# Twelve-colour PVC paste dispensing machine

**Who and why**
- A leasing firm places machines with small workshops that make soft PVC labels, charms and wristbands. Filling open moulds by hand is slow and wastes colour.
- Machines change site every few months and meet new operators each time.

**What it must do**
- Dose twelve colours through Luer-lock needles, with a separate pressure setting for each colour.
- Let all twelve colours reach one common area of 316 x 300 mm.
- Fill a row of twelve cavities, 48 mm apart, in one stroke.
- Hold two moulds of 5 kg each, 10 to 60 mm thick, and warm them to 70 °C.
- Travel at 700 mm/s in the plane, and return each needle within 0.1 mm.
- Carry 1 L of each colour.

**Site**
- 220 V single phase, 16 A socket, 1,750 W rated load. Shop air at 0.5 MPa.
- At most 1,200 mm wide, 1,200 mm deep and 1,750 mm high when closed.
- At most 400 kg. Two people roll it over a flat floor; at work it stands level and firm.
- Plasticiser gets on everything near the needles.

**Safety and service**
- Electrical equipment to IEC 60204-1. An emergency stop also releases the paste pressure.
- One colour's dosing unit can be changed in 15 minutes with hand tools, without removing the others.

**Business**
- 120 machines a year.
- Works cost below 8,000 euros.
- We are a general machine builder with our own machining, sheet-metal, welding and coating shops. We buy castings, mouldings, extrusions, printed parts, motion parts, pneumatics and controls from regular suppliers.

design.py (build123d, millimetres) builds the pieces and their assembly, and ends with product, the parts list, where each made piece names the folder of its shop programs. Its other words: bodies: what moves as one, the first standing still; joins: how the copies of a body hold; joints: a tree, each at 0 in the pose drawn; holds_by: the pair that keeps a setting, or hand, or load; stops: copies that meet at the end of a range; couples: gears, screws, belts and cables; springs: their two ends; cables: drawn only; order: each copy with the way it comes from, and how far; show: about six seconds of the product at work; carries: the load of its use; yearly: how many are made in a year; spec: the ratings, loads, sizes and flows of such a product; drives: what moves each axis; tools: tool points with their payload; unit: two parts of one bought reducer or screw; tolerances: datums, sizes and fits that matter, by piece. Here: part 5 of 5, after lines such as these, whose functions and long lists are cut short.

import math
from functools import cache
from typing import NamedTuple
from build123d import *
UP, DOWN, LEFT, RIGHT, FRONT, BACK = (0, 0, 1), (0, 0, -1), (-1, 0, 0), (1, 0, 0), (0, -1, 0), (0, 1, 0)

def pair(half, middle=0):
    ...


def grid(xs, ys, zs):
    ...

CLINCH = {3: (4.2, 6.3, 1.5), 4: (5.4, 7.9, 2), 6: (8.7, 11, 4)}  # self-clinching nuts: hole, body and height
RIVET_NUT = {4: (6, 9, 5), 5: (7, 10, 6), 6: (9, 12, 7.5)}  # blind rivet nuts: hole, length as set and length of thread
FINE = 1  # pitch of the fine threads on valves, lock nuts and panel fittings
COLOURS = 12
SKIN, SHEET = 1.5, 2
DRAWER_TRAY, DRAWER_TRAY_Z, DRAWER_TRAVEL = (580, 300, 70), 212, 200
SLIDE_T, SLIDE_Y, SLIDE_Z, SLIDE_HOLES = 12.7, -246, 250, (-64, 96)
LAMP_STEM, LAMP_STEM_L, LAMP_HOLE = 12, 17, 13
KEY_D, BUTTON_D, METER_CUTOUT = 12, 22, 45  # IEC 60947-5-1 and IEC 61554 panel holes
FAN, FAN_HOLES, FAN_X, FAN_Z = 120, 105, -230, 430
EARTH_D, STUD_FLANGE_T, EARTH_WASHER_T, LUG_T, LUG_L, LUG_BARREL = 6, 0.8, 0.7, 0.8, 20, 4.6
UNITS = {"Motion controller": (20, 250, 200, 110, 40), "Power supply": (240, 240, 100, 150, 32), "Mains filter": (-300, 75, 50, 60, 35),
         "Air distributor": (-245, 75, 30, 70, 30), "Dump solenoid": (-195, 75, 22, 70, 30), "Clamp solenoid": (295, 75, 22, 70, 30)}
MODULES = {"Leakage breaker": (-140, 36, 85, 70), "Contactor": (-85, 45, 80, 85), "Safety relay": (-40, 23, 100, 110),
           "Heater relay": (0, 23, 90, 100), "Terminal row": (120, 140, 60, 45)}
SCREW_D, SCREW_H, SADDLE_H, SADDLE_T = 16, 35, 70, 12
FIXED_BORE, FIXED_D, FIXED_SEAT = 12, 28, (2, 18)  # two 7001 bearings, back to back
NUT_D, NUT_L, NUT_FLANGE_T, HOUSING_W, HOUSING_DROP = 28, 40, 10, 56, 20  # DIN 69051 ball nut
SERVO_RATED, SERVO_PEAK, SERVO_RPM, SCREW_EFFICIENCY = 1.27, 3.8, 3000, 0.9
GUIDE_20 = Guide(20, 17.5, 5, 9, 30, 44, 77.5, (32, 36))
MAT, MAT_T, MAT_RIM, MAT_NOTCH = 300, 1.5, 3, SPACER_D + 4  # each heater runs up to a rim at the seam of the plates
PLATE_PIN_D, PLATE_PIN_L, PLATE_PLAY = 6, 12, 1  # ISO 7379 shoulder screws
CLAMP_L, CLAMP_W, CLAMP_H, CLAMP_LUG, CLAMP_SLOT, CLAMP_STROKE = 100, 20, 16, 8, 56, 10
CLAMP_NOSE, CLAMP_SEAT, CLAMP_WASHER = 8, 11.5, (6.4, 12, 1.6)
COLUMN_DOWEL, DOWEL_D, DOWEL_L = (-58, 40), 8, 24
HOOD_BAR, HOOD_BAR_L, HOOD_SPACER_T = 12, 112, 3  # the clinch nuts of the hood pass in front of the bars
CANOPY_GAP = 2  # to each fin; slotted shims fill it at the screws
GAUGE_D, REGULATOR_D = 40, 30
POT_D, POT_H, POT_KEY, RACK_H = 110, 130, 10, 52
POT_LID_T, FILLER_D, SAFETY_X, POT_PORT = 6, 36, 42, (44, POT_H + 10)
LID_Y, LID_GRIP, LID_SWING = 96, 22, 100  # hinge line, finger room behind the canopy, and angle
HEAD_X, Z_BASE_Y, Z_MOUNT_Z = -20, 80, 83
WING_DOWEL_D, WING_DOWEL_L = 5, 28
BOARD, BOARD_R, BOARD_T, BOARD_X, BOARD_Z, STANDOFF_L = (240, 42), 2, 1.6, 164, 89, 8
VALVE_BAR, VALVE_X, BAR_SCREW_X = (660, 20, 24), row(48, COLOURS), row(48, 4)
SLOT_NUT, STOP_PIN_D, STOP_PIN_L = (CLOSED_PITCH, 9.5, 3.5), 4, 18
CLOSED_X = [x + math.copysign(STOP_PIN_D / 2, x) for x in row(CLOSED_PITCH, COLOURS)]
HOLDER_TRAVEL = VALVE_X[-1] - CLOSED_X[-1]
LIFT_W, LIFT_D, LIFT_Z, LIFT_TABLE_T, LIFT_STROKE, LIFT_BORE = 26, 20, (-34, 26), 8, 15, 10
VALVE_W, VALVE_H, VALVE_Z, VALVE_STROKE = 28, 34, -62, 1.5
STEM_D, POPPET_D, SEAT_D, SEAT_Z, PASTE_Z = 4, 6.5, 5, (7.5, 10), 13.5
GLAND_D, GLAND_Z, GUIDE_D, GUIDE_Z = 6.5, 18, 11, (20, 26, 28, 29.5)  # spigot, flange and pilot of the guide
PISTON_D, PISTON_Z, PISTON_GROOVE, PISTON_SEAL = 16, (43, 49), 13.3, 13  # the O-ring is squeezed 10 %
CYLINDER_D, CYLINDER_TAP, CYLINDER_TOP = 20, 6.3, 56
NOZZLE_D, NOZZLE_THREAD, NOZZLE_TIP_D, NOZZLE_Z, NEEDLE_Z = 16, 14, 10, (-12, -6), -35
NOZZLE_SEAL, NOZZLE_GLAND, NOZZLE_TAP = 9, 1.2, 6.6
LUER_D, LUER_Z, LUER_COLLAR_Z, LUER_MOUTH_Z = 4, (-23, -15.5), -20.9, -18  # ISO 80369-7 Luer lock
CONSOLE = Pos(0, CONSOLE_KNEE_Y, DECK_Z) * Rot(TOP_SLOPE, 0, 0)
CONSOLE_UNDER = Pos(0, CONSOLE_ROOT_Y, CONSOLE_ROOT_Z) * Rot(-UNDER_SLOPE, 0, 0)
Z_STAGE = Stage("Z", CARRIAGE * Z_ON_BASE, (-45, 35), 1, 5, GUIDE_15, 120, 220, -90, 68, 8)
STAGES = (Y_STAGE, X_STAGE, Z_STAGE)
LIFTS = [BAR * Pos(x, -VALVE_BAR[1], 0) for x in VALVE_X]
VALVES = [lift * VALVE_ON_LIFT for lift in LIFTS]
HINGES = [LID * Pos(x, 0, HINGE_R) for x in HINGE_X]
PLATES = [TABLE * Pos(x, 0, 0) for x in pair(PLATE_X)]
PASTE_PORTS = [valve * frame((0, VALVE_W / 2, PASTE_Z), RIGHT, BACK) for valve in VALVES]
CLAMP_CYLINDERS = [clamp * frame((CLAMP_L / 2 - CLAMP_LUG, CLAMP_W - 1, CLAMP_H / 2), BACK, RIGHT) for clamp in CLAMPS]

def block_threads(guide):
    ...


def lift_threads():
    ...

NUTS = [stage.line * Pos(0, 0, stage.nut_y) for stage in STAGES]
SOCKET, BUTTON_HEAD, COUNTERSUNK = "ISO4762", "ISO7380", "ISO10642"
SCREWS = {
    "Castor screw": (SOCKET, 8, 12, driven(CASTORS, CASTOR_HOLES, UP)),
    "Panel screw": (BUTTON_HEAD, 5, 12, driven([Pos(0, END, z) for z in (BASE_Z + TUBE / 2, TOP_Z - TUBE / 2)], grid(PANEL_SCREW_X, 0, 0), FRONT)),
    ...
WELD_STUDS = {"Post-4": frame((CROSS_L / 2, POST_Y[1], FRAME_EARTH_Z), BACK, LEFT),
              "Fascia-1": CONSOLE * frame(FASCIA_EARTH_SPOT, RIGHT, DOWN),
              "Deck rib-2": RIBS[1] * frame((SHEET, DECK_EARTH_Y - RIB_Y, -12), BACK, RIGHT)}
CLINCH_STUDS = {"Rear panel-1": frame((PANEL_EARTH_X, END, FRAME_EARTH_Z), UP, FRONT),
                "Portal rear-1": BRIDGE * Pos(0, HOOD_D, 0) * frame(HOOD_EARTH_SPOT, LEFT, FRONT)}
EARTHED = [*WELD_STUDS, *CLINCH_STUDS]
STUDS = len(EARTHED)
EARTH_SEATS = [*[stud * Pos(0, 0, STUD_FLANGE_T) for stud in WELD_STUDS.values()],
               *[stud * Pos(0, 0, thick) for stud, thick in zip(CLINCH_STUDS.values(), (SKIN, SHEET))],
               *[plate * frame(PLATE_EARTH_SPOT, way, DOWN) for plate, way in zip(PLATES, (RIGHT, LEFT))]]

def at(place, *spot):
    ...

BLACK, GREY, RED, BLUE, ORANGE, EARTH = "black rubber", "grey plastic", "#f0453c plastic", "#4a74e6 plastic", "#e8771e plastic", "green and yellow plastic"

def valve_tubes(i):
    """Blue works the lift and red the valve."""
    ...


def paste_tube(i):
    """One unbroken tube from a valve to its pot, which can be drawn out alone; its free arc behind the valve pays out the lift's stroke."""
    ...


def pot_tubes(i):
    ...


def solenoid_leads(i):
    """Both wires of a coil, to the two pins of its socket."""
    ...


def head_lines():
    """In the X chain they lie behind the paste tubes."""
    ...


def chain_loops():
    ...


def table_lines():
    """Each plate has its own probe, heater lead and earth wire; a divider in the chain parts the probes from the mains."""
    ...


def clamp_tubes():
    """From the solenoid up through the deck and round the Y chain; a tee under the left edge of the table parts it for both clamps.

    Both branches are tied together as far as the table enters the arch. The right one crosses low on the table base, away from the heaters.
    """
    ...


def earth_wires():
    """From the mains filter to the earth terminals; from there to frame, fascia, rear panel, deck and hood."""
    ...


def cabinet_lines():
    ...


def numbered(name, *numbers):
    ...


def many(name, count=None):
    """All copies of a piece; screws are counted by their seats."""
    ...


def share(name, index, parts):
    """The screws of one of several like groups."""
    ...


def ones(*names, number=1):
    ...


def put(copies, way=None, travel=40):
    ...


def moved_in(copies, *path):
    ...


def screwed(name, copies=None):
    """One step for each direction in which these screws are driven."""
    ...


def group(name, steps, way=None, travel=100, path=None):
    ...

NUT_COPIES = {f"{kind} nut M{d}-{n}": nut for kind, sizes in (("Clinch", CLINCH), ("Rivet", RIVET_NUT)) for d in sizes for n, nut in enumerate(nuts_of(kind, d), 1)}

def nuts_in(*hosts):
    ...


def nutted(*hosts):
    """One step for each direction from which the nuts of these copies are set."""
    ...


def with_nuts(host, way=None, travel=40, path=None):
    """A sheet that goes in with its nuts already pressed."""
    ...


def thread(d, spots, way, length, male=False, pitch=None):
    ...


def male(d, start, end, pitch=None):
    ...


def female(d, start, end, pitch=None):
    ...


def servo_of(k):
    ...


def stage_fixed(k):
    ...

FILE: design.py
def stage_turning(k):
    return [f"{STAGES[k].name} ball screw-1", servo_of(k)[1], *ones("Fixed bearing inner", "Tail bearing inner", "Tail clip", "Lock nut", "Coupling", number=k + 1)]


def stage_sliding(k):
    name = STAGES[k].name
    return [f"{name} ball nut-1", f"Nut housing-{k + 1}", *many(f"{name} block", 4), *many(f"{name} block screw"), *share("Nut screw", k, 3), *share("Housing screw", k, 3)]


def stage_steps(k):
    """Rails, bearings, screw and motor of one axis, on its base. The tail bearing is pressed on at the bench, with the screw's shoulder on a hollow anvil."""
    stage, n = STAGES[k], k + 1
    name, plane = stage.name, Plane(stage.base)
    out, motor, tail = plane.z_dir, plane.y_dir, -plane.y_dir
    return [
        put(many(f"{name} rail", 2), out), *screwed(f"{name} rail screw"),
        put(numbered(f"{name} block", 2, 4), tail, stage.rail_l), put(numbered(f"{name} block", 1, 3), tail, stage.rail_l),
        put(ones("Home switch", "Limit switch", number=n), out, 80), *screwed("Home screw", share("Home screw", k, 3)), *screwed("Limit screw", share("Limit screw", k, 3)),
        put(f"Motor mount-{n}", out, 80), *screwed("Mount screw", share("Mount screw", k, 3)),
        put(ones("Fixed bearing inner", "Fixed bearing outer", number=n), tail, 25), put(f"Bearing cap-{n}", tail, 12),
        *screwed("Bearing cap screw", share("Bearing cap screw", k, 3)), put(f"End buffer-{n}", tail, 12),
        *group(f"{name} spindle", [put([f"{name} ball screw-1", f"{name} ball nut-1"]), put(f"Nut housing-{n}", motor, 70 - stage.nut_y + NUT_L),
                                   *screwed("Nut screw", share("Nut screw", k, 3)),
                                   *group(f"{name} tail", [put(f"Tail block-{n}"), put(f"End buffer-{n + 3}", motor, 12)], tail, 45),
                                   put(ones("Tail bearing inner", "Tail bearing outer", number=n), tail, 20), put(f"Tail clip-{n}", plane.x_dir, 18)],
               path=[tail * 70, out * 100]),
        put(f"Lock nut-{n}", motor, 70), *screwed("Tail screw", share("Tail screw", k, 3)),
        put(f"Coupling-{n}", motor, 50), put(list(servo_of(k)), motor, 40), *screwed("Servo screw", share("Servo screw", k, 3)),
    ]


def saddle_screws(k):
    return screwed(f"{STAGES[k].name} block screw") + screwed("Housing screw", share("Housing screw", k, 3))


def twelve(*names):
    return [copy for name in names for copy in many(name, COLOURS)]


def valve_steps(n):
    return group(f"valve {n}", [
        put(f"Valve block-{n}"), put(f"Stem seal-{n}", UP, 20), put(f"Valve guide-{n}", UP, 20),
        *group(f"seat {n}", [put(f"Valve seat-{n}"), put(f"Seat seal-{n}", UP, 8)], DOWN, 15), put(f"Valve stem-{n}", DOWN, 55),
        put(f"Valve spring-{n}", UP, 30), put(f"Valve piston-{n}", UP, 15), put(f"Piston seal-{n}", UP, 10), put(f"Valve cylinder-{n}", UP, 25),
        *group(f"nozzle {n}", [put(f"Nozzle-{n}"), put(f"Nozzle seal-{n}", UP, 8), put(f"Luer lock-{n}", DOWN, 8)], DOWN, 12),
        put(f"Valve fitting-{n}", UP, 10), put(f"Paste fitting-{n}", BACK, 10)], FRONT, 60)


def earth_steps(host):
    """First the stud, then what is put on it."""
    n = EARTHED.index(host) + 1
    way = Plane(EARTH_SEATS[n - 1]).z_dir
    stud = put(f"Earth stud-{n}", way, 15) if host in WELD_STUDS else put(f"Earth clinch stud-{n - len(WELD_STUDS)}", -way, 15)
    return [stud, *[put(f"Earth {name}-{n}", way, 15) for name in ("lock washer", "lug", "nut")]]


def rating(stage, torque):
    return round(torque * 2000 * math.pi / stage.lead * SCREW_EFFICIENCY, -1)


def made(name, material, finish, **more):
    return {name: {"folder": name.lower().replace(" ", "_"), "material": material, "finish": finish, **more}}


def family(material, finish, *names):
    return {key: value for name in names for key, value in made(name, material, finish).items()}


def bought(what, **parts):
    """The parts of one bought unit: finish, grams and threads of each. Underscores stand for spaces."""
    return {name.replace("_", " "): {"bought": what, "finish": part[0], "grams": part[1], **({"threads": part[2]} if len(part) > 2 else {})} for name, part in parts.items()}


def standard(what, name, finish="zinc steel"):
    return {name: {"bought": what, "finish": finish}}


S235, DC01, ALUMINIUM, STAINLESS = "mild steel S235", "steel DC01", "aluminium 6061-T6", "stainless steel 303"
WHITE, LIGHT_GREY, DARK_GREY = "#dededb paint", "#a2a5a8 paint", "#74767a paint"
BRIGHT, DULL, BLACK_ANODISED, DARK = "aluminium", "#8c8a8a anodised aluminium", "#17171a anodised aluminium", "black plastic"
AIR_BAR, NUMBERS = 5, range(1, COLOURS + 1)
SERVO_NAME = "AC servo motor 400 W 220 V 3000 rpm 1.27 N m, 60 flange, 17-bit encoder"
STAINLESS_SCREWS = [name for name, (kind, *_) in SCREWS.items() if kind == BUTTON_HEAD] + ["Earth screw", "Rear fence screw", "Centre fence screw"]
DRY_SCREWS = [f"{name} screw" for name in ("Panel", "Fan", "Deck", "Hatch", "Fascia", "Air unit", "Inlet", "Unit", "DIN rail", "Backplate foot", "Backplate top",
                                           "Clamp", "Lift", "Earth")]  # settings, earth points and the still cabinet; the other socket screws have thread lock
DIN_COPIES = [*ones(*MODULES), "Heater relay-2"]
CONSOLE_UP = tuple(Plane(CONSOLE).z_dir)
CONSOLE_DOWN = tuple(-Plane(CONSOLE).z_dir)

WELDS = [
    *[(f"Bottom side rail-{a}", f"Bottom cross rail-{b}") for a in (1, 2) for b in (1, 2)],
    *[(f"Top side rail-{a}", f"Top cross rail-{b}") for a in (1, 2) for b in (1, 2)],
    *[(f"Post-{n}", other) for n in range(1, 5) for other in (f"Bottom side rail-{(n + 1) // 2}", f"Top side rail-{(n + 1) // 2}", f"Bearer-{2 - n % 2}")],
    *[(f"Foot plate-{n}", other) for n in range(1, 5) for other in (f"Bottom side rail-{(n + 1) // 2}", f"Bottom cross rail-{2 - n % 2}")],
    *[both for n in (1, 2) for both in (
        (f"Bed pad-{n}", f"Bearer-{n}"), (f"Column pad-{n}", f"Top side rail-{n}"), (f"Column pad-{n}", "Top cross rail-2"), ("Floor pan-1", f"Bottom cross rail-{n}"),
        (f"Slide bracket-{n}", "Floor pan-1"), ("Cabinet skin-1", f"Top side rail-{n}"), ("Cabinet skin-1", f"Bottom side rail-{n}"), (f"Y rail bar-{n}", "Bed-1"),
        (f"Column foot-{n}", f"Upright-{n}"), (f"Upright-{n}", "Beam-1"), (f"X rail bar-{n}", "Beam-1"), (f"Cheek-{n}", "Portal front-1"), (f"Cheek-{n}", "Portal rear-1"),
        (f"Cheek-{n}", f"Fin edge-{n}"), (f"Fin edge-{n}", f"Fin plate-{n}"), (f"Rear cover end-{n}", "Rear cover-1"), (f"Z cover side-{n}", "Z cover-1"),
        (f"Head box end-{n}", "Head box-1"))],
    *[(f"Hood bar-{n}", "Beam-1") for n in range(1, 5)],
    *[(f"{name}-1", "Cabinet skin-1") for name in ("Air recess", "Power recess", "Console band")],
    ("Console bottom-1", "Console band-1"), ("Console top-1", "Console band-1"), ("Drawer pull-1", "Drawer front-1"), ("Drawer tray-1", "Drawer front-1"),
    ("Chain guide-1", "Beam top-1"), ("Canopy floor-1", "Canopy skin-1"), ("Canopy back-1", "Canopy skin-1"), ("Pot rack-1", "Canopy floor-1"),
    *[(f"Fin plate-{n}", f"Portal {side}-1") for n in (1, 2) for side in ("front", "rear")],
    *[(f"{name}-{n}", "Deck-1") for name in ("Deck rib", "Hatch ledge") for n in (1, 2)], ("Console top-1", "Top cross rail-1"), ("Canopy top-1", "Canopy skin-1"),
    *[(f"{name} pad-{n}", base) for name in ("Mount", "Tail") for n, base in ((1, "Bed-1"), (2, "Beam-1"))], *[("Chain tray-1", f"Bearer-{n}") for n in (1, 2)],
    *[(f"Earth stud-{n}", host) for n, host in enumerate(WELD_STUDS, 1)],
]

ORDER = [
    put("Bottom side rail-1"), put(many("Bottom cross rail", 2), UP, 60), put("Bottom side rail-2", RIGHT), put(many("Foot plate", 4), DOWN), put(many("Post", 4), UP),
    *with_nuts("Floor pan-1", UP, 520), *earth_steps("Post-4")[:1], put(many("Slide bracket", 2), UP), put(many("Bearer", 2), UP, 150),
    put(many("Bed pad", 2), UP), *with_nuts("Chain tray-1", UP), put(many("Top side rail", 2), UP), put(many("Top cross rail", 2), UP, 60), put(many("Column pad", 2), UP),
    *nutted("Bottom cross rail-2", "Bearer-2", "Top side rail-1", *many("Top cross rail", 2)), put("Cabinet skin-1", FRONT, 850),
    *with_nuts("Air recess-1", path=[(70, 0, 0), (0, 600, 0)]), *with_nuts("Power recess-1", path=[(70, 0, 0), (0, 200, 0)]),
    *group("console", [put("Console band-1"), put("Console bottom-1", DOWN), *with_nuts("Console top-1", CONSOLE_UP)], -Plane(CONSOLE_UNDER).y_dir, 120),
    put(many("Castor fork", 4) + many("Castor wheel", 4), DOWN), *screwed("Castor screw"),
    *[step for n in range(1, 5) for step in group(f"foot {n}", [put(ones("Foot", "Foot pad", number=n)), put(f"Foot nut-{n}", UP, 60)], DOWN, 60)],
    *[put(ones("Slide channel", "Slide runner", number=n), way, 30) for n, way in ((1, RIGHT), (2, LEFT))], *screwed("Channel screw"),
    *group("drawer", [put("Drawer front-1"), put("Drawer pull-1", BACK), put("Drawer tray-1", BACK)], FRONT, 320), *screwed("Runner screw"),
    put("Grommet-2", LEFT, 120), put(ones("Air unit", "Air gauge", "Air gauge dial", "Air cock") + many("Air bowl", 2), LEFT, 120), *screwed("Air unit screw"),
    put("Mains inlet-1", LEFT, 80), *screwed("Inlet screw"),
    put("Gland-1", UP), put("Gland nut-1", DOWN), put("Gland-2", LEFT, 60), put("Gland nut-2", RIGHT),
    *earth_steps("Post-4")[1:],
    *group("backplate", [put("Backplate-1"), *nutted("Backplate-1"), put(many("Servo drive", 3) + ones(*UNITS, "DIN rail"), BACK), *screwed("Unit screw"),
                         *screwed("DIN rail screw"), put(DIN_COPIES, BACK)], BACK, 320),
    *screwed("Backplate foot screw"), *screwed("Backplate top screw"),
    *group("Y axis", [put("Bed-1"), put(many("Y rail bar", 2) + ones("Mount pad", "Tail pad"), UP), *stage_steps(0),
                      *group("Y saddle", [put("Y saddle-1"), put(many("Riser", 2), UP), *screwed("Riser foot screw"), *with_nuts("Chain arm-1", DOWN),
                                          *screwed("Chain arm screw")], UP), *saddle_screws(0)], UP, 180),
    *screwed("Bed screw"), put(many("Heater chain end", 2), UP), *screwed("Heater chain screw"),
    *group("deck", [put("Deck-1"), *nutted("Deck-1"), put(many("Deck rib", 2), DOWN), *with_nuts("Hatch ledge-1", DOWN), *with_nuts("Hatch ledge-2", DOWN),
                    *earth_steps("Deck rib-2")], UP, 80),
    *screwed("Deck screw"), put("Deck hatch-1", UP), *screwed("Hatch screw"),
    put("Grommet-1", UP), put("Y chain fixed end-1", UP), *screwed("Y chain screw", ["Y chain screw-1"]),
    *group("table base", [put("Table base-1"), put("Y chain moving end-1", DOWN), *screwed("Y chain screw", ["Y chain screw-2"]),
                          put("Lead guide-1", DOWN), *screwed("Lead guide screw")], UP), *screwed("Riser top screw"),
    put(many("Insulating spacer", 8), UP),
    *[step for n in (1, 2) for step in group(f"hot plate {n}", [put(f"Mould plate-{n}"), put(f"Heater mat-{n}", DOWN), put(f"Earth lock washer-{STUDS + n}", DOWN),
                                                               put(f"Earth lug-{STUDS + n}", DOWN), put(f"Earth screw-{n}", DOWN)], UP)],
    put(many("Plate spring washer", 8), UP), put(many("Plate screw", 8), UP, 50),
    put([*many("Rear fence", 2), "Centre fence-1"], UP), *screwed("Rear fence screw"), *screwed("Centre fence screw"),
    *[step for n in (1, 2) for step in group(f"clamp {n}", [put(f"Clamp block-{n}"), put(ones("Clamp cylinder", "Clamp rod", number=n),
                                                                                        -Plane(CLAMP_CYLINDERS[n - 1]).z_dir, 30)], UP)],
    put(many("Clamp washer", 2), UP), *screwed("Clamp screw"),
    *group("bridge", [put("Beam-1"), put(many("X rail bar", 2) + ones("Mount pad", "Tail pad", number=2), FRONT), put(many("Hood bar", 4), FRONT),
                      put(many("Upright", 2), DOWN), put(many("Column foot", 2), DOWN), *stage_steps(1), put("X saddle-1", FRONT), *saddle_screws(1)], UP, 260),
    *screwed("Column screw"), put(many("Dowel", 2), UP), *with_nuts("Arch liner-1", path=[(0, 0, 3), (0, -320, 0)]),
    put("Cheek washer-1", LEFT), put("Cheek washer-2", RIGHT),
    *group("hood", [put("Portal front-1"), *nutted("Portal front-1"), put("Cheek-1", LEFT), *with_nuts("Portal rear-1", RIGHT), put("Cheek-2", RIGHT),
                    put("Fin edge-1", RIGHT), put("Fin edge-2", LEFT), *with_nuts("Fin plate-1", RIGHT), *with_nuts("Fin plate-2", LEFT),
                    *earth_steps("Portal rear-1")], UP, 480),
    *[moved_in(spacers, (way * 22, 0, 0), (0, -30, 0)) for spacers, way in ((numbered("Hood spacer", 1, 2), 1), (numbered("Hood spacer", 3, 4), -1))],
    *screwed("Hood screw"), *screwed("Liner screw"), *screwed("Cheek screw"),
    *group("beam top", [put("Beam top-1"), *nutted("Beam top-1"), put("Chain guide-1", UP), put("X chain end-1", UP),
                        *screwed("X chain screw", share("X chain screw", 0, 2))], UP, 420),
    *screwed("Beam top screw"), put("Beam cover-1", FRONT), *screwed("Beam cover screw"), put(many("Fin cover", 2), FRONT, 130), *screwed("Fin cover screw"),
    *[step for n in (1, 2) for step in group(f"wing {n}", [put(f"Wing-{n}"), put(f"Wing dowel-{n}", FRONT)], FRONT)],
    *group("Z axis", [put("Z base-1"), put(many("Z rail bar", 2), FRONT), *stage_steps(2), put(many("Box bracket", 2), FRONT), *screwed("Bracket screw"),
                      put("Tube comb-2", FRONT), *screwed("Comb screw", share("Comb screw", 1, 3)),
                      *with_nuts("Chain bracket-1", BACK), *screwed("Chain bracket screw"), put("X chain end-2", UP), *screwed("X chain screw", share("X chain screw", 1, 2))], FRONT, 130),
    *screwed("Wing screw"), put("Z slide-1", FRONT), *saddle_screws(2),
    *group("valve row", [put("Valve bar-1"), put(twelve("Slot nut"), RIGHT, VALVE_BAR[0]), put(many("Stop pin", 3), BACK),
                         put("Head plate-1", BACK), *screwed("Bar screw"), put("Tube comb-1", BACK), *screwed("Comb screw", share("Comb screw", 0, 3)),
                         put(twelve("Lift cylinder", "Lift table"), FRONT), *screwed("Lift screw"),
                         put(twelve("Lift elbow"), UP), *[step for n in NUMBERS for step in valve_steps(n)], *screwed("Valve screw")], FRONT, 120),
    *screwed("Head plate screw"),
    *[{**put(f"Needle-{n}", DOWN, 15), "turn": {"at": at(valve, 0, 0, 0), "axis": UP, "angle": 90}} for n, valve in zip(NUMBERS, VALVES)],
    *group("head box", [put("Head box-1"), put("Head box end-1", LEFT), put("Head box end-2", RIGHT), put(many("Standoff", 12), BACK, 15),
                        put(many("Driver board", 2), FRONT, 70), *screwed("Board screw")], FRONT),
    *screwed("Box screw"),
    *group("manifold", [put("Manifold-1"), put("Gallery plug-1", LEFT), put("Gallery plug-2", RIGHT), put("Inlet fitting-1", BACK), put(many("Solenoid", 2 * COLOURS), UP),
                        put(many("Box fitting", 2 * COLOURS), FRONT)], FRONT, 70),
    *screwed("Manifold screw"), put("Head box lid-1", FRONT), *screwed("Box lid screw"),
    *group("canopy", [put("Canopy skin-1"), put("Canopy floor-1", DOWN), *with_nuts("Canopy back-1", BACK), put("Pot rack-1", UP, 170), *with_nuts("Canopy top-1", UP),
                      moved_in(twelve("Regulator"), (0, 44, 0), (0, 0, 40), (0, 110, 0), (0, 0, 110)), put(twelve("Regulator nut"), FRONT, 50),
                      moved_in("Blanking plug-1", (14, 0, 0), (0, 0, 30), (0, 100, 0), (0, 0, 100)), put(twelve("Gauge", "Gauge dial"), FRONT, 50),
                      moved_in(twelve("Gauge nut"), (0, 110, 0), (0, 0, 80))], UP, 180),
    *screwed("Canopy screw"), put(many("Canopy shim", 6), UP, 140), put("Tube comb-3", UP, 100), *screwed("Comb screw", share("Comb screw", 2, 3)),
    *group("Z cover", [put("Z cover-1"), put("Z cover side-1", LEFT), put("Z cover side-2", RIGHT)], path=[(0, 0, 16), (0, -220, 0)]), *screwed("Z cover screw"),
    *[step for n in NUMBERS for step in group(f"pot {n}", [put(ones("Paste pot", "Filler cap", number=n)), put(f"Pot safety valve-{n}", UP),
                                                          put(f"Pot vent valve-{n}", FRONT)], UP, 170)],
    *with_nuts("Canopy lid-1", UP), put(many("Hinge fixed leaf", 2) + many("Hinge moving leaf", 2), UP), *screwed("Hinge screw"),
    *group("rear cover", [put("Rear cover-1"), put("Rear cover end-1", LEFT), put("Rear cover end-2", RIGHT)], BACK), *screwed("Rear lap screw"), *screwed("Rear flange screw"),
    put(ones("Lamp neck", "Lamp head", "Lamp lens"), UP), moved_in("Lamp nut-1", (0, 0, -16), (0, -130, 0), (-100, 0, 0), (0, 0, 100)),
    *group("fascia", [put("Fascia-1"), *earth_steps("Fascia-1"), put(twelve("Colour key", "Purge key"), CONSOLE_UP), put(many("Key nut", 2 * COLOURS), CONSOLE_DOWN),
                      put(many("Push button", 4) + many("Red cap", 2) + ones("Yellow cap", "Green cap", "Emergency stop button", "Stop mushroom"), CONSOLE_UP, 60),
                      put(many("Button nut", 5), CONSOLE_DOWN, 60), put(ones("Temperature controller", "Controller display"), CONSOLE_UP, 80)], CONSOLE_UP),
    *screwed("Fascia screw"),
    *group("rear panel", [put("Rear panel-1"), *earth_steps("Rear panel-1"), put("Fan-1", FRONT), *screwed("Fan screw")], BACK), *screwed("Panel screw"),
    put("Pendant hook-1", LEFT),
    moved_in(ones("Pendant", "Pendant face", "Pendant screen", "Pendant keys"), (0, 0, 2.5), (-60, 0, 0)),
]


CLOSED_UP = {f"holder {n}": closed - x for n, closed, x in zip(NUMBERS, CLOSED_X, VALVE_X)}


def holder_range(n):
    """With its half of the row pushed to the left and to the right stop pin."""
    closed = CLOSED_UP[f"holder {n}"]
    return sorted((closed, closed + math.copysign(HOLDER_TRAVEL, VALVE_X[n - 1])))


def holder_half(n):
    return [m for m in NUMBERS if VALVE_X[m - 1] * VALVE_X[n - 1] > 0]


def holder_joint(n):
    """Set by hand once its neighbours have made room; two screws clamp it to the bar."""
    return {"name": f"holder {n}", "type": "slide", "on": "head", "moves": f"holder {n}", "at": at(LIFTS[n - 1], 0, 0, 0), "axis": RIGHT, "range": holder_range(n),
            "after": {f"holder {m}": holder_range(m)[m > n] for m in holder_half(n) if m != n}, "holds_by": [f"Lift cylinder-{n}", "Valve bar-1"]}


def holder_stops(n):
    """Its slot nut meets the next one, or one of the pins."""
    pins = (1, 2) if VALVE_X[n - 1] < 0 else (2, 3)
    return [{"joint": f"holder {n}", "at": end, "between": [f"Slot nut-{n}", f"Slot nut-{other}" if other in holder_half(n) else f"Stop pin-{pin}"]}
            for end, other, pin in zip(holder_range(n), pair(1, n), pins)]


def needle_to(n, x):
    """The X that brings needle n of the closed-up row to this x on the table."""
    return x - HEAD_X - CLOSED_X[n - 1]


def fill(colours, x, y):
    """Travel to the cavities, lower and open these valves, draw a stroke of paste, then shut and lift again."""
    working = {f"{joint} {n}": -stroke for n in colours for joint, stroke in (("lift", LIFT_STROKE), ("valve", VALVE_STROKE))}
    return [{"move": {"X": x, "Y": y, "Z": -10}, "seconds": 0.6}, {"move": {**working, "Z": -40}, "seconds": 0.3},
            {"move": {"X": x + 40, "Y": y + 40}, "seconds": 0.5}, {"move": {**dict.fromkeys(working, 0), "Z": -10}, "seconds": 0.2}]


product = {
    "name": "Twelve-colour PVC dispensing robot",
    "yearly": 120,
    "pieces": {
        **family(S235, WHITE, "Bottom side rail", "Bottom cross rail", "Post", "Bearer", "Top side rail", "Top cross rail", "Foot plate", "Bed pad", "Column pad"),
        **family(S235, "#2b2d30 paint", "Bed", "Y rail bar", "Column foot", "Upright", "Beam", "X rail bar", "Hood bar", "Mount pad", "Tail pad"),
        **family(S235, "blackened steel", "Riser"),
        **family(DC01, WHITE, "Floor pan", "Cabinet skin", "Air recess", "Power recess", "Console band", "Console bottom", "Console top", "Deck", "Deck rib",
                 "Rear panel", "Drawer front", "Drawer pull", "Drawer tray", "Slide bracket", "Arch liner", "Portal front", "Portal rear", "Cheek", "Fin edge",
                 "Fin plate", "Beam top", "Chain guide", "Head box", "Head box end", "Head box lid", "Deck hatch", "Hatch ledge", "Chain tray", "Fin cover"),
        **family(DC01, LIGHT_GREY, "Rear cover", "Rear cover end", "Canopy skin", "Canopy floor", "Canopy back", "Canopy top", "Pot rack"),
        **family("aluminium 5052-H32", LIGHT_GREY, "Canopy lid"),
        **family(DC01, "#888c92 paint", "Beam cover", "Z cover", "Z cover side", "Chain bracket", "Chain arm"),
        **family(DC01, DARK_GREY, "Fascia"),
        **family("galvanised steel DX51D", "zinc steel", "Backplate"),
        **family(ALUMINIUM, BRIGHT, "Motor mount", "Bearing cap", "Tail block", "Nut housing", "Y saddle", "Table base", "Clamp block", "Z slide", "Head plate", "Valve bar"),
        **family(ALUMINIUM, DULL, "Mould plate", "Rear fence", "Centre fence"),
        **family(ALUMINIUM, BLACK_ANODISED, "X saddle", "Wing", "Z base", "Z rail bar", "Box bracket"),
        **family("aluminium 6063-T6", BRIGHT, "Manifold"),
        **family("PTFE", "white plastic", "Valve seat"),
        **family("PA12", DARK, "Tube comb", "Lead guide"),
        **family("brass C360", "brass", "Valve guide"),
        **family("spring steel", "steel", "Valve spring"),
        **family("FR4", "green plastic", "Driver board"),
        **made("Valve block", ALUMINIUM, BLACK_ANODISED, threads=female(NOZZLE_THREAD, 0, NOZZLE_TAP, FINE) + female(CYLINDER_D, VALVE_H, VALVE_H - CYLINDER_TAP, FINE)),
        **made("Valve cylinder", STAINLESS, "stainless steel", threads=male(CYLINDER_D, GUIDE_Z[2], VALVE_H + 0.5, FINE)),
        **made("Nozzle", STAINLESS, "stainless steel", threads=male(NOZZLE_THREAD, SEAT_Z[0] - NOZZLE_GLAND, 1.5, FINE)),
        **made("Valve stem", STAINLESS, "stainless steel", threads=male(3, PISTON_Z[1], PISTON_Z[0] + 1.5)),
        **made("Valve piston", "brass C360", "brass", threads=female(3, *PISTON_Z)),
        **made("Slot nut", S235, "blackened steel"),
        **{name: {"bought": f"{kind} M{d}x{length}" + " with thread lock" * (name not in DRY_SCREWS),
                  "finish": "stainless steel" if name in STAINLESS_SCREWS else "blackened steel"}
           for name, (kind, d, length, _) in SCREWS.items()},
        **bought(f"shoulder screw ISO 7379 {PLATE_PIN_D} x {PLATE_PIN_L}, M5, with thread lock", Plate_screw=("stainless steel", 6, male(5, 0, -9.5))),
        **standard("DIN137 M6", "Plate spring washer", "stainless steel"), **standard(f"ISO2338 {WING_DOWEL_D}x{WING_DOWEL_L}", "Wing dowel", "steel"),
        **standard(f"ISO2338 {STOP_PIN_D}x{STOP_PIN_L}", "Stop pin", "steel"),
        **bought(f"slotted shim 30 x 35 x {CANOPY_GAP}", Canopy_shim=("stainless steel", 14)),
        **bought(f"torque hinge 50 x 56, 3 N m, stop at {LID_SWING} degrees", Hinge_fixed_leaf=("black paint", 45), Hinge_moving_leaf=("black paint", 35)),
        **{f"Clinch nut M{d}": {"bought": f"CLINCH M{d}", "finish": "zinc steel"} for d in CLINCH},
        **{f"Rivet nut M{d}": {"bought": f"blind rivet nut M{d}, steel, small countersunk head", "finish": "zinc steel", "grams": grams,
                               "threads": female(d, threaded - length, -length)} for (d, (_, length, threaded)), grams in zip(RIVET_NUT.items(), (0.8, 1.2, 2.6))},
        **standard(f"STUD M{EARTH_D}x12", "Earth clinch stud"), **bought(f"steel spacer 4.5 x 10 x {HOOD_SPACER_T}", Hood_spacer=("zinc steel", 1.4)),
        **standard("ISO7089 M5", "Cheek washer"), **standard("ISO7089 M6", "Clamp washer"), **standard(f"ISO4032 M{LAMP_STEM}x1", "Lamp nut"),
        **standard(f"ORING {NOZZLE_SEAL}x1.5", "Nozzle seal", "black rubber FKM"), **standard(f"ORING {NOZZLE_SEAL}x1.5", "Seat seal", "black rubber FKM"),
        **bought("blanking plug for 8 mm push-in port", Blanking_plug=(DARK, 1)),
        **standard("ISO4032 M16", "Foot nut"), **standard(f"ISO2338 {DOWEL_D}x{DOWEL_L}", "Dowel", "steel"),
        **standard("DIN6799 8", "Tail clip", "blackened steel"), **standard(f"STANDOFF M3x{STANDOFF_L}", "Standoff"), **standard("GLAND M16", "Gland", DARK),
        **standard("BEARING 6000", "Tail bearing inner", "steel"), **standard("BEARING 6000", "Tail bearing outer", "steel"),
        **standard(f"ORING {STEM_D}x1.5", "Stem seal", "black rubber FKM"), **standard(f"ORING {PISTON_SEAL}x1.5", "Piston seal", "black rubber FKM"),
        "Earth stud": {"bought": "earth weld stud ISO 13918 PT M6 x 12", "finish": "steel", "material": S235, "grams": 2, "threads": male(EARTH_D, 12, 2)},
        **bought("toothed lock washer DIN 6797 A 6.4", Earth_lock_washer=("zinc steel", 0.3)), **standard(f"ISO4032 M{EARTH_D}", "Earth nut"),
        **bought("ring lug M6 for 2.5 mm2 earth wire", Earth_lug=("brass", 1)),
        **bought("hanging peg M6, stainless", Pendant_hook=("stainless steel", 10, male(6, 0, -14))),
        **bought("gland lock nut M16 x 1.5", Gland_nut=(DARK, 2, female(16, 0, 5, 1.5))),
        **bought("rubber grommet 22 x 16", Grommet=(BLACK, 2)),
        **bought("levelling foot M16, pad 110", Foot=("zinc steel", 750, male(16, 140, 50)), Foot_pad=("#ee5a14 plastic", 110)),
        **bought("swivel castor 75, 150 kg", Castor_fork=("black paint", 420), Castor_wheel=(DARK, 160)),

        **bought("ball-bearing drawer slide 35 x 300 with hold-in detent", Slide_channel=("zinc steel", 160, thread(4, grid(SLIDE_T, SLIDE_HOLES, 0), LEFT, 4)),
                 Slide_runner=("zinc steel", 90, thread(4, grid(0, SLIDE_HOLES, 0), RIGHT, 7))),
        **bought("servo drive 400 W 220 V, 2.8 A rated, 8.5 A peak, with safe torque off, dynamic brake and brake output", Servo_drive=("#30343a plastic", 850)),
        **bought("three-axis dispensing controller 24 V, 32 outputs, 40 inputs", Motion_controller=("#30343a plastic", 700)),
        **bought("power supply 220 V to 24 V 6.5 A 150 W", Power_supply=(BRIGHT, 500)),
        **bought("mains filter 250 V 20 A", Mains_filter=("zinc steel", 150)),
        **bought("air distributor, four ways, 8 mm push-in", Air_distributor=(BRIGHT, 90)),
        **bought("bistable 3/2 solenoid valve 24 V 3 W", Clamp_solenoid=(BRIGHT, 130)),
        **bought("3/2 dump valve G1/4, 24 V 3 W, venting when off, with silencer", Dump_solenoid=(BRIGHT, 130)),
        **bought("top-hat rail EN 60715 35 x 7.5", DIN_rail=("zinc steel", 140)),
        **bought("leakage breaker RCBO 230 V C16 30 mA", Leakage_breaker=("white plastic", 200)),
        **bought("contactor 32 A, coil 24 V", Contactor=(GREY, 350)),
        **bought("safety relay 24 V with manual reset, instant and 0.5 s delayed contacts", Safety_relay=("yellow plastic", 200)),
        **bought("solid-state relay 230 V 10 A", Heater_relay=(DARK, 180)),
        **bought("terminal block, 24 ways, with fused, thermocouple and earth terminals", Terminal_row=(GREY, 260)),
        **bought("fan 120 x 25, 24 V 3 W", Fan=(DARK, 160, thread(4, grid(pair(FAN_HOLES / 2), pair(FAN_HOLES / 2), 0), UP, 12))),
        **bought("mains inlet C20 250 V 16 A with two-pole breaker switch and cord", Mains_inlet=(DARK, 90)),
        **bought("filter-regulator and mist separator G1/4, oil-free, with gauge, slide valve and inlet elbow", Air_unit=(DARK, 420), Air_bowl=("#9a9c98 plastic", 60), Air_gauge=("chrome", 60),
                 Air_gauge_dial=("white plastic", 2), Air_cock=("#1b78d6 paint", 45)),
        **bought("metal push button 12 mm 24 V", Colour_key=("chrome", 9, male(KEY_D, 0, -16, 0.75))),
        **bought("momentary metal push button 12 mm 24 V", Purge_key=("chrome", 9, male(KEY_D, 0, -16, 0.75))),
        **bought("panel nut M12 x 0.75", Key_nut=("chrome", 1, female(KEY_D, 0, 2.5, 0.75))),
        **bought("push button 22 mm 24 V", Push_button=("chrome", 45, male(BUTTON_D, 0, -14, FINE)), Yellow_cap=("#d9c84a plastic", 4), Red_cap=("#e8384e plastic", 4),
                 Green_cap=("#5aa596 plastic", 4)),
        **bought("emergency stop button 22 mm, two NC contacts", Emergency_stop_button=("chrome", 50, male(BUTTON_D, 0, -14, FINE)), Stop_mushroom=("#dc1c30 plastic", 14)),
        **bought("panel nut M22 x 1", Button_nut=(DARK, 3, female(BUTTON_D, 0, 5, FINE))),
        **bought("two-channel temperature controller 48 x 48, 24 V", Temperature_controller=("#d8d8d8 plastic", 130), Controller_display=("#3c3c40 plastic", 4)),
        **bought("teach pendant 24 V with screen and keypad", Pendant=(DARK, 380), Pendant_face=("#b9bec0 plastic", 30), Pendant_screen=("#3d4644 plastic", 25),
                 Pendant_keys=("#8db4c8 plastic", 15)),
        **bought("gooseneck LED machine lamp 24 V 5 W", Lamp_neck=(BLACK, 420, male(LAMP_STEM, 0, -LAMP_STEM_L, FINE)), Lamp_head=(BRIGHT, 260), Lamp_lens=("clear", 12)),
        **bought("angular contact bearing pair 7001 DB 12 x 28 x 16, sealed", Fixed_bearing_inner=("steel", 16), Fixed_bearing_outer=("steel", 28)),
        **bought("bearing lock nut M12 x 1 with spacer and set screw", Lock_nut=("blackened steel", 22, female(FIXED_BORE, 8, 16, FINE))),
        **bought("disc coupling 30 x 30, clamp hubs 10 and 14, 5 N m", Coupling=(BRIGHT, 45)),
        "End buffer": {"bought": "polyurethane end stop 19 x 28 x 10", "finish": "#d8a22a plastic", "material": "TPU", "grams": 4},
        **bought("inductive home switch 24 V NPN, 4 mm", Home_switch=(ORANGE, 15)),
        **bought("inductive limit switch 24 V NPN, normally closed, 4 mm", Limit_switch=(ORANGE, 15)),
        **bought(SERVO_NAME, Servo=("black paint", 950), Servo_rotor=("steel", 350)),
        **bought(SERVO_NAME + ", 24 V spring brake 1.3 N m", Brake_servo=("black paint", 1350), Brake_servo_rotor=("steel", 350)),
        **{key: value for stage, screw, rail in zip(STAGES, (730, 1175, 330), (1280, 1920, 320)) for key, value in {
            **bought(f"ball screw {SCREW_D} x {stage.lead} lead, C5, travel {stage.range[1] - stage.range[0]}, ends machined",
                     **{f"{stage.name}_ball_screw": ("steel", screw, male(FIXED_BORE, 34.5, FIXED_SEAT[1] + 4, FINE)), f"{stage.name}_ball_nut": ("steel", 220)}),
            **bought(f"profile rail guide HGH{stage.guide.width}CA, {stage.rail_l} long",
                     **{f"{stage.name}_rail": ("steel", rail), f"{stage.name}_block": ("steel", 300 if stage.guide is GUIDE_20 else 180,
                                                                                      thread(stage.guide.screw, block_threads(stage.guide), DOWN, stage.guide.screw + 1))})}.items()},
        **bought("glass-epoxy insulating spacer 6.6 x 20 x 6", Insulating_spacer=("#c9c58a plastic", 3)),
        **bought(f"self-adhesive silicone heater mat {MAT} x {MAT}, notched, 220 V 200 W with thermocouple and thermal cut-out", Heater_mat=("#b5482f rubber", 225)),
        **bought("air cylinder, bore 10, stroke 10, spring return", Clamp_cylinder=("stainless steel", 35, male(CLAMP_NOSE, 0, CLAMP_LUG, FINE)), Clamp_rod=("stainless steel", 8)),
        **bought("drag chain 10 x 15, R15", Y_chain_fixed_end=(DARK, 25), Y_chain_moving_end=(DARK, 25)),
        **bought("drag chain 25 x 57, R70", X_chain_end=(DARK, 70)),
        **bought("drag chain 17 x 38, R48, with divider", Heater_chain_end=(DARK, 45)),
        **bought("pressure pot 1 L, 0.7 MPa, aluminium, with dip tube and sealed filler cap", Filler_cap=(BRIGHT, 55, male(FILLER_D, 0, -POT_LID_T, 1.5)),
                 Paste_pot=(BRIGHT, 480, female(FILLER_D, POT_H, POT_H - POT_LID_T, 1.5) + thread(10, [(SAFETY_X, 0, POT_H)], DOWN, POT_LID_T, pitch=FINE)
                            + thread(5, [(0, -POT_PORT[0], POT_PORT[1])], BACK, 6))),
        **bought("safety valve M10 x 1, set to 0.6 MPa, sealed", Pot_safety_valve=("brass", 20, male(10, 0, -POT_LID_T, FINE))),
        **bought("3/2 hand valve M5 for 4 mm tube, sealed", Pot_vent_valve=(DARK, 15, thread(5, [(0, 0, 0)], BACK, 4, True))),
        **bought("panel pressure gauge 40, 0 to 1 MPa", Gauge=("chrome", 55, male(GAUGE_D, 0, -22, FINE)), Gauge_dial=("#dfe6f2 plastic", 2)),
        **bought("ring nut M40 x 1", Gauge_nut=(DARK, 5, female(GAUGE_D, 0, 6, FINE))),
        **bought("relieving air regulator 0 to 0.5 MPa with backflow, panel thread M30 x 1.5, with push-in ports", Regulator=("#2e3436 plastic", 170, male(REGULATOR_D, 10, -SHEET, 1.5))),
        **bought("panel nut M30 x 1.5", Regulator_nut=("#2446c8 plastic", 4, female(REGULATOR_D, 0, 10, 1.5))),
        **bought("socket plug M10 x 1, sealed", Gallery_plug=("brass", 4, male(10, 0, -7, FINE))),
        **bought("push-in fitting M10 x 1 for 8 mm tube", Inlet_fitting=("chrome", 12, male(10, 0, -7, FINE))),
        **bought("manifold-mount 3/2 solenoid valve 24 V 0.7 W, with bonded face seals", Solenoid=("chrome", 55, male(5, 0, -4))),
        **bought("push-in fitting M5 for 4 mm tube", Box_fitting=("chrome", 4, male(5, 0, -4))),
        **bought("push-in fitting M5 for 4 mm tube, sealed", Valve_fitting=("chrome", 4, male(5, 0, -4))),
        **bought("push-in elbow M5 for 4 mm air tube, with one-way throttle, meter-in", Lift_elbow=("chrome", 8, male(5, 0, -4))),
        **bought("push-in fitting M5 for 6 mm paste tube, FKM seals", Paste_fitting=(DARK, 5, male(5, 0, -4))),
        **bought(f"pneumatic slide cylinder, bore {LIFT_BORE}, stroke {LIFT_STROKE}, ball guide, stroke screw, 7 N return spring",
                 Lift_cylinder=(BLACK_ANODISED, 90, thread(5, [(0, -LIFT_D / 2, LIFT_Z[1])], DOWN, 6)),
                 Lift_table=(BLACK_ANODISED, 45, thread(3, lift_threads(), BACK, 6.5))),
        **bought("Luer lock adapter M5, sealed, stainless", Luer_lock=("stainless steel", 4, male(5, NOZZLE_Z[0], NOZZLE_Z[0] + 4))),
        **bought("Luer lock dispensing needle 19 G, stainless", Needle=("stainless steel", 1)),
    },
    "bodies": {
        "frame": ["Bottom side rail-1"],
        "table": [*stage_sliding(0), *ones("Y saddle", "Table base", "Centre fence", "Y chain moving end", "Chain arm", "Lead guide"), "Y chain screw-2",
                  "Heater chain end-2", *share("Heater chain screw", 1, 2), *nuts_in("Chain arm-1"),
                  *[copy for name in ("Insulating spacer", "Plate screw", "Plate spring washer") for copy in many(name, 8)],
                  *[f"Earth {name}-{STUDS + n}" for name in ("lock washer", "lug") for n in (1, 2)], *many("Earth screw"), *many("Clamp washer", 2),
                  *[copy for name in ("Riser", "Heater mat", "Mould plate", "Rear fence", "Clamp block", "Clamp cylinder") for copy in many(name, 2)],
                  *[copy for name in ("Riser foot", "Riser top", "Chain arm", "Lead guide", "Rear fence", "Centre fence", "Clamp") for copy in many(f"{name} screw")]],
        "carriage": [*stage_sliding(1), *stage_fixed(2), *ones("X saddle", "Z base", "Chain bracket", "Z cover", "Head box", "Head box lid", "Manifold", "Inlet fitting"),
                     *[copy for name in ("Wing", "Wing dowel", "Box bracket", "Z cover side", "Head box end", "Driver board", "Gallery plug") for copy in many(name, 2)],
                     "X chain end-2", *share("X chain screw", 1, 2), *nuts_in("Chain bracket-1"), "Tube comb-2", *share("Comb screw", 1, 3),
                     *many("Standoff", 12), *many("Solenoid", 2 * COLOURS), *many("Box fitting", 2 * COLOURS),
                     *[copy for name in ("Wing", "Bracket", "Chain bracket", "Z cover", "Box", "Board", "Manifold", "Box lid") for copy in many(f"{name} screw")]],
        "head": [*stage_sliding(2), *ones("Z slide", "Head plate", "Valve bar", "Tube comb"), *many("Stop pin", 3),
                 *share("Comb screw", 0, 3), *[copy for name in ("Head plate", "Bar") for copy in many(f"{name} screw")]],
        **{f"holder {n}": ones("Lift cylinder", "Lift elbow", "Slot nut", number=n) + share("Lift screw", n - 1, COLOURS) for n in NUMBERS},
        **{f"{stage.name} screw": stage_turning(k) for k, stage in enumerate(STAGES)},
        **{f"lift {n}": ones("Lift table", "Valve block", "Valve cylinder", "Valve guide", "Valve spring", "Stem seal", "Nozzle seal", "Nozzle", "Needle",
                             "Valve seat", "Seat seal", "Luer lock", "Valve fitting", "Paste fitting", number=n) + share("Valve screw", n - 1, COLOURS) for n in NUMBERS},
        **{f"stem {n}": ones("Valve stem", "Valve piston", "Piston seal", number=n) for n in NUMBERS},
        **{f"clamp {n}": [f"Clamp rod-{n}"] for n in (1, 2)},
        "drawer": [*ones("Drawer front", "Drawer pull", "Drawer tray"), *many("Slide runner", 2), *many("Runner screw")],
        "lid": ["Canopy lid-1", *nuts_in("Canopy lid-1"), *many("Hinge moving leaf", 2), *share("Hinge screw", 1, 2)],
    },
    # Frame and bridge are MIG welded; sheet is TIG welded and ground flush; ribs, ledges and slide brackets are spot welded, and earth studs stud welded.
    "joins": [
        *[[a, b, "weld"] for a, b in WELDS],
        *[[copy, nut.host, "press" if nut.kind == "Clinch" else "crimp"] for copy, nut in NUT_COPIES.items()],  # a rivet nut is upset behind its wall
        *[[f"Earth clinch stud-{n}", host, "press"] for n, host in enumerate(CLINCH_STUDS, 1)],
        *[[f"Cheek washer-{n}", f"Upright-{n}", "glue"] for n in (1, 2)],
        ["Blanking plug-1", f"Regulator-{COLOURS}", "press"],  # the collet of the port grips it
        *[[f"Needle-{n}", f"Luer lock-{n}", "press"] for n in NUMBERS],  # the lock thread wedges the cone, which is drawn without interference
        *[join for k, stage in enumerate(STAGES) for join in (
            [f"Coupling-{k + 1}", f"{stage.name} ball screw-1", "clamp"], [f"Coupling-{k + 1}", servo_of(k)[1], "clamp"],
            [f"Tail bearing inner-{k + 1}", f"{stage.name} ball screw-1", "press"],  # the k5 journal is drawn at its nominal size
            [f"End buffer-{k + 1}", f"Bearing cap-{k + 1}", "glue"], [f"End buffer-{k + 4}", f"Tail block-{k + 1}", "glue"])],
        *[join for n in NUMBERS for join in ([f"Paste pot-{n}", "Canopy floor-1", "rests"], [f"Standoff-{n}", "Head box-1", "press"])],
        # The dowels are m6 pins in H7 holes, drawn at their nominal size
        *[[f"{pin}-{n}", f"{host}-{n}", "press"] for pin, host in (("Dowel", "Column pad"), ("Wing dowel", "Wing")) for n in (1, 2)],
        *[[pin, "Valve bar-1", "press"] for pin in many("Stop pin", 3)],  # m6 in H7 likewise
        *[[f"Heater mat-{n}", f"Mould plate-{n}", "glue"] for n in (1, 2)],
        *[[copy, "DIN rail-1", "snap"] for copy in DIN_COPIES],
        ["Grommet-1", "Deck-1", "snap"], ["Grommet-2", "Air recess-1", "snap"],
        ["Temperature controller-1", "Fascia-1", "snap"],  # its ratchet frame clamps the fascia from behind
        ["Pendant-1", "Pendant hook-1", "rests"],
    ],
    "joints": [
        *[{"name": stage.name, "type": "slide", "on": on, "moves": moves, "at": at(nut, 0, 0, 0), "axis": list(Plane(stage.line).z_dir * stage.sense), "range": list(stage.range)}
          for stage, nut, on, moves in zip(STAGES, NUTS, ("frame", "frame", "carriage"), ("table", "carriage", "head"))],
        *[{"name": f"{stage.name} screw", "type": "hinge", "on": on, "moves": f"{stage.name} screw", "at": at(stage.line, 0, 0, 10), "axis": list(Plane(stage.line).z_dir)}
          for stage, on in zip(STAGES, ("frame", "frame", "carriage"))],
        *[holder_joint(n) for n in NUMBERS],
        *[{"name": f"lift {n}", "type": "slide", "on": f"holder {n}", "moves": f"lift {n}", "at": at(LIFTS[n - 1], 0, -LIFT_D, 0), "axis": UP, "range": [-LIFT_STROKE, 0]}
          for n in NUMBERS],
        *[{"name": f"valve {n}", "type": "slide", "on": f"lift {n}", "moves": f"stem {n}", "at": at(VALVES[n - 1], 0, 0, VALVE_H), "axis": UP, "range": [-VALVE_STROKE, 0]}
          for n in NUMBERS],
        *[{"name": f"clamp {n}", "type": "slide", "on": "table", "moves": f"clamp {n}", "at": at(cylinder, 0, 0, 0), "axis": list(Plane(cylinder).z_dir), "range": [0, CLAMP_STROKE]}
          for n, cylinder in enumerate(CLAMP_CYLINDERS, 1)],
        {"name": "drawer", "type": "slide", "on": "frame", "moves": "drawer", "at": (0, SLIDE_Y, SLIDE_Z), "axis": FRONT, "range": [0, DRAWER_TRAVEL]},
        {"name": "lid", "type": "hinge", "on": "frame", "moves": "lid", "at": at(HINGES[0], 0, 0, 0), "axis": RIGHT, "range": [0, LID_SWING],
         "holds_by": ["Hinge fixed leaf-1", "Hinge moving leaf-1"]},
    ],
    "stops": [*[{"joint": "drawer", "at": end, "between": ["Slide runner-1", "Slide channel-1"]} for end in (0, DRAWER_TRAVEL)],
              *[stop for n in NUMBERS for stop in holder_stops(n)],
              {"joint": "lid", "at": 0, "between": ["Canopy lid-1", "Canopy back-1"]}, {"joint": "lid", "at": LID_SWING, "between": ["Hinge moving leaf-1", "Hinge fixed leaf-1"]}],
    "couples": [{"follows": f"{stage.name} screw", "drive": stage.name, "ratio": -360 / stage.lead * stage.sense,
                 "between": [f"{stage.name} ball screw-1", f"{stage.name} ball nut-1"], "unit": True} for stage in STAGES],
    "springs": [{"copy": f"Valve spring-{n}", "from": [f"lift {n}", at(valve, 0, 0, GUIDE_Z[-1])], "to": [f"stem {n}", at(valve, 0, 0, PISTON_Z[0])]} for n, valve in zip(NUMBERS, VALVES)],
    "drives": [
        *[{"joint": stage.name, "by": list(servo_of(k)), "rated": rating(stage, SERVO_RATED), "peak": rating(stage, SERVO_PEAK), "speed": SERVO_RPM / 60 * stage.lead,
           "brake": stage is Z_STAGE} for k, stage in enumerate(STAGES)],
        # Air drives lifts, valves and clamps one way only, with these forces; springs bring them back (7 N in a lift, 40 N in a valve)
        # Piston and stem seals are fitted with PFPE grease.
        *[{"joint": f"lift {n}", "by": ones("Lift cylinder", "Lift table", number=n), "rated": 30, "peak": 39, "speed": 150} for n in NUMBERS],
        *[{"joint": f"valve {n}", "by": ones("Valve cylinder", "Valve piston", number=n), "rated": 80, "peak": 100, "speed": 100} for n in NUMBERS],
        *[{"joint": f"clamp {n}", "by": ones("Clamp cylinder", "Clamp rod", number=n), "rated": 30, "peak": 39, "speed": 100} for n in (1, 2)],
    ],
    "tools": [{"on": "Needle-6", "at": at(VALVES[5], 0, 0, NEEDLE_Z), "payload_kg": 0.1}, {"on": "Mould plate-1", "at": at(PLATES[0], 0, 0, 0), "payload_kg": 10}],
    # Two moulds of 5 kg. Y speeds up at 2.5 m/s2 at most, so that clamps and fences hold them.
    "carries": [{"on": many("Mould plate", 2), "newtons": 100}],
    # 220 V, 16 A: inlet, filter, leakage breaker; then the 24 V supply (0.8 A), and through the contactor three servo drives (2.8 A, 8.5 A peak each)
    # and two heater relays (0.9 A each). That is 11 A at rated load, and 28 A for the moment of a common peak, which the C16 breaker passes.
    # 24 V, 6.5 A, from the supply by the fused terminals: controller, pendant, safety relay, lamp, fan, temperature controller, Z brake (0.3 A), solenoids (1 A).
    # Y, X and Z servos: each has its drive, an orange power cable and a black encoder cable; the Z drive's brake output runs in the power cable.
    # Home and limit switches, one at each end of each axis: inputs of the controller, each on its own lead. Its soft limits ramp an axis down before them.
    # Colour keys, purge keys and the red and green buttons: inputs, on four console cables.
    # Programs come from the pendant, or from a computer by the second cable of the power recess.
    # Solenoids: twelve on each driver board, which a grey 16-core cable feeds with 24 V and twelve outputs of the controller.
    # Heaters: each plate has a probe, a channel of the temperature controller and a relay of its own. Their chain cables roll at R48, over 9 diameters.
    # Emergency stop, category 1: at once the safety relay has the drives brake (0.32 s from 800 mm/s) and takes the 24 V off the head solenoids and the
    # dump valve, so that valves shut, lifts rise and pots vent. After 0.5 s it opens the drives' safe-torque-off inputs (yellow cables) and the contactor,
    # which cuts drives and heaters; the Z brake sets. The bistable clamp valve keeps the moulds held. The yellow button resets it.
    # Earth: from the inlet to the earth terminals, and from there to studs on frame, fascia, deck, rear panel and hood, and to a screw under each heated plate.
    # Air, 0.5 MPa, unoiled: filter-regulator, mist separator and distributor; then the head manifold, the clamp solenoid, and by the dump valve regulators and pots.
    "cables": [
        *[tube for i in range(COLOURS) for tube in (*valve_tubes(i), paste_tube(i), *pot_tubes(i))],
        *[lead for i in range(2 * COLOURS) for lead in solenoid_leads(i)],
        *head_lines(), *chain_loops(), *table_lines(), *clamp_tubes(), *cabinet_lines(), *earth_wires(),
    ],
    "order": ORDER,
    "tolerances": {"together": [["Column pad", "Column foot"]]},  # the dowel holes are reamed once X is square to Y
    "show": [{"move": {"clamp 1": CLAMP_STROKE, "clamp 2": CLAMP_STROKE}, "seconds": 0.3}, *fill(NUMBERS, 0, -40),
             {"move": {"X": 140, "Y": 250, "Z": 30}, "seconds": 0.6}, {"move": CLOSED_UP, "seconds": 0.4},
             *[step for n in (1, COLOURS) for step in fill([n], needle_to(n, 110), 20)],
             {"move": {"X": 0, "Y": 0, "Z": 0, "clamp 1": 0, "clamp 2": 0}, "seconds": 0.6}],
    "spec": {"grams": 340000, "volts": 220, "watts": 1750, "hot": {copy: 70 for copy in many("Heater mat", 2)},
             "flows": [{"of": "PVC paste", "bar": AIR_BAR, "in": at(PASTE_PORTS[0], 0, 0, 10), "out": at(VALVES[0], 0, 0, LUER_Z[0] + 2),
                        "open": {"valve 1": -VALVE_STROKE}, "shut": {"valve 1": 0}, "bore": 0.7}]},
}
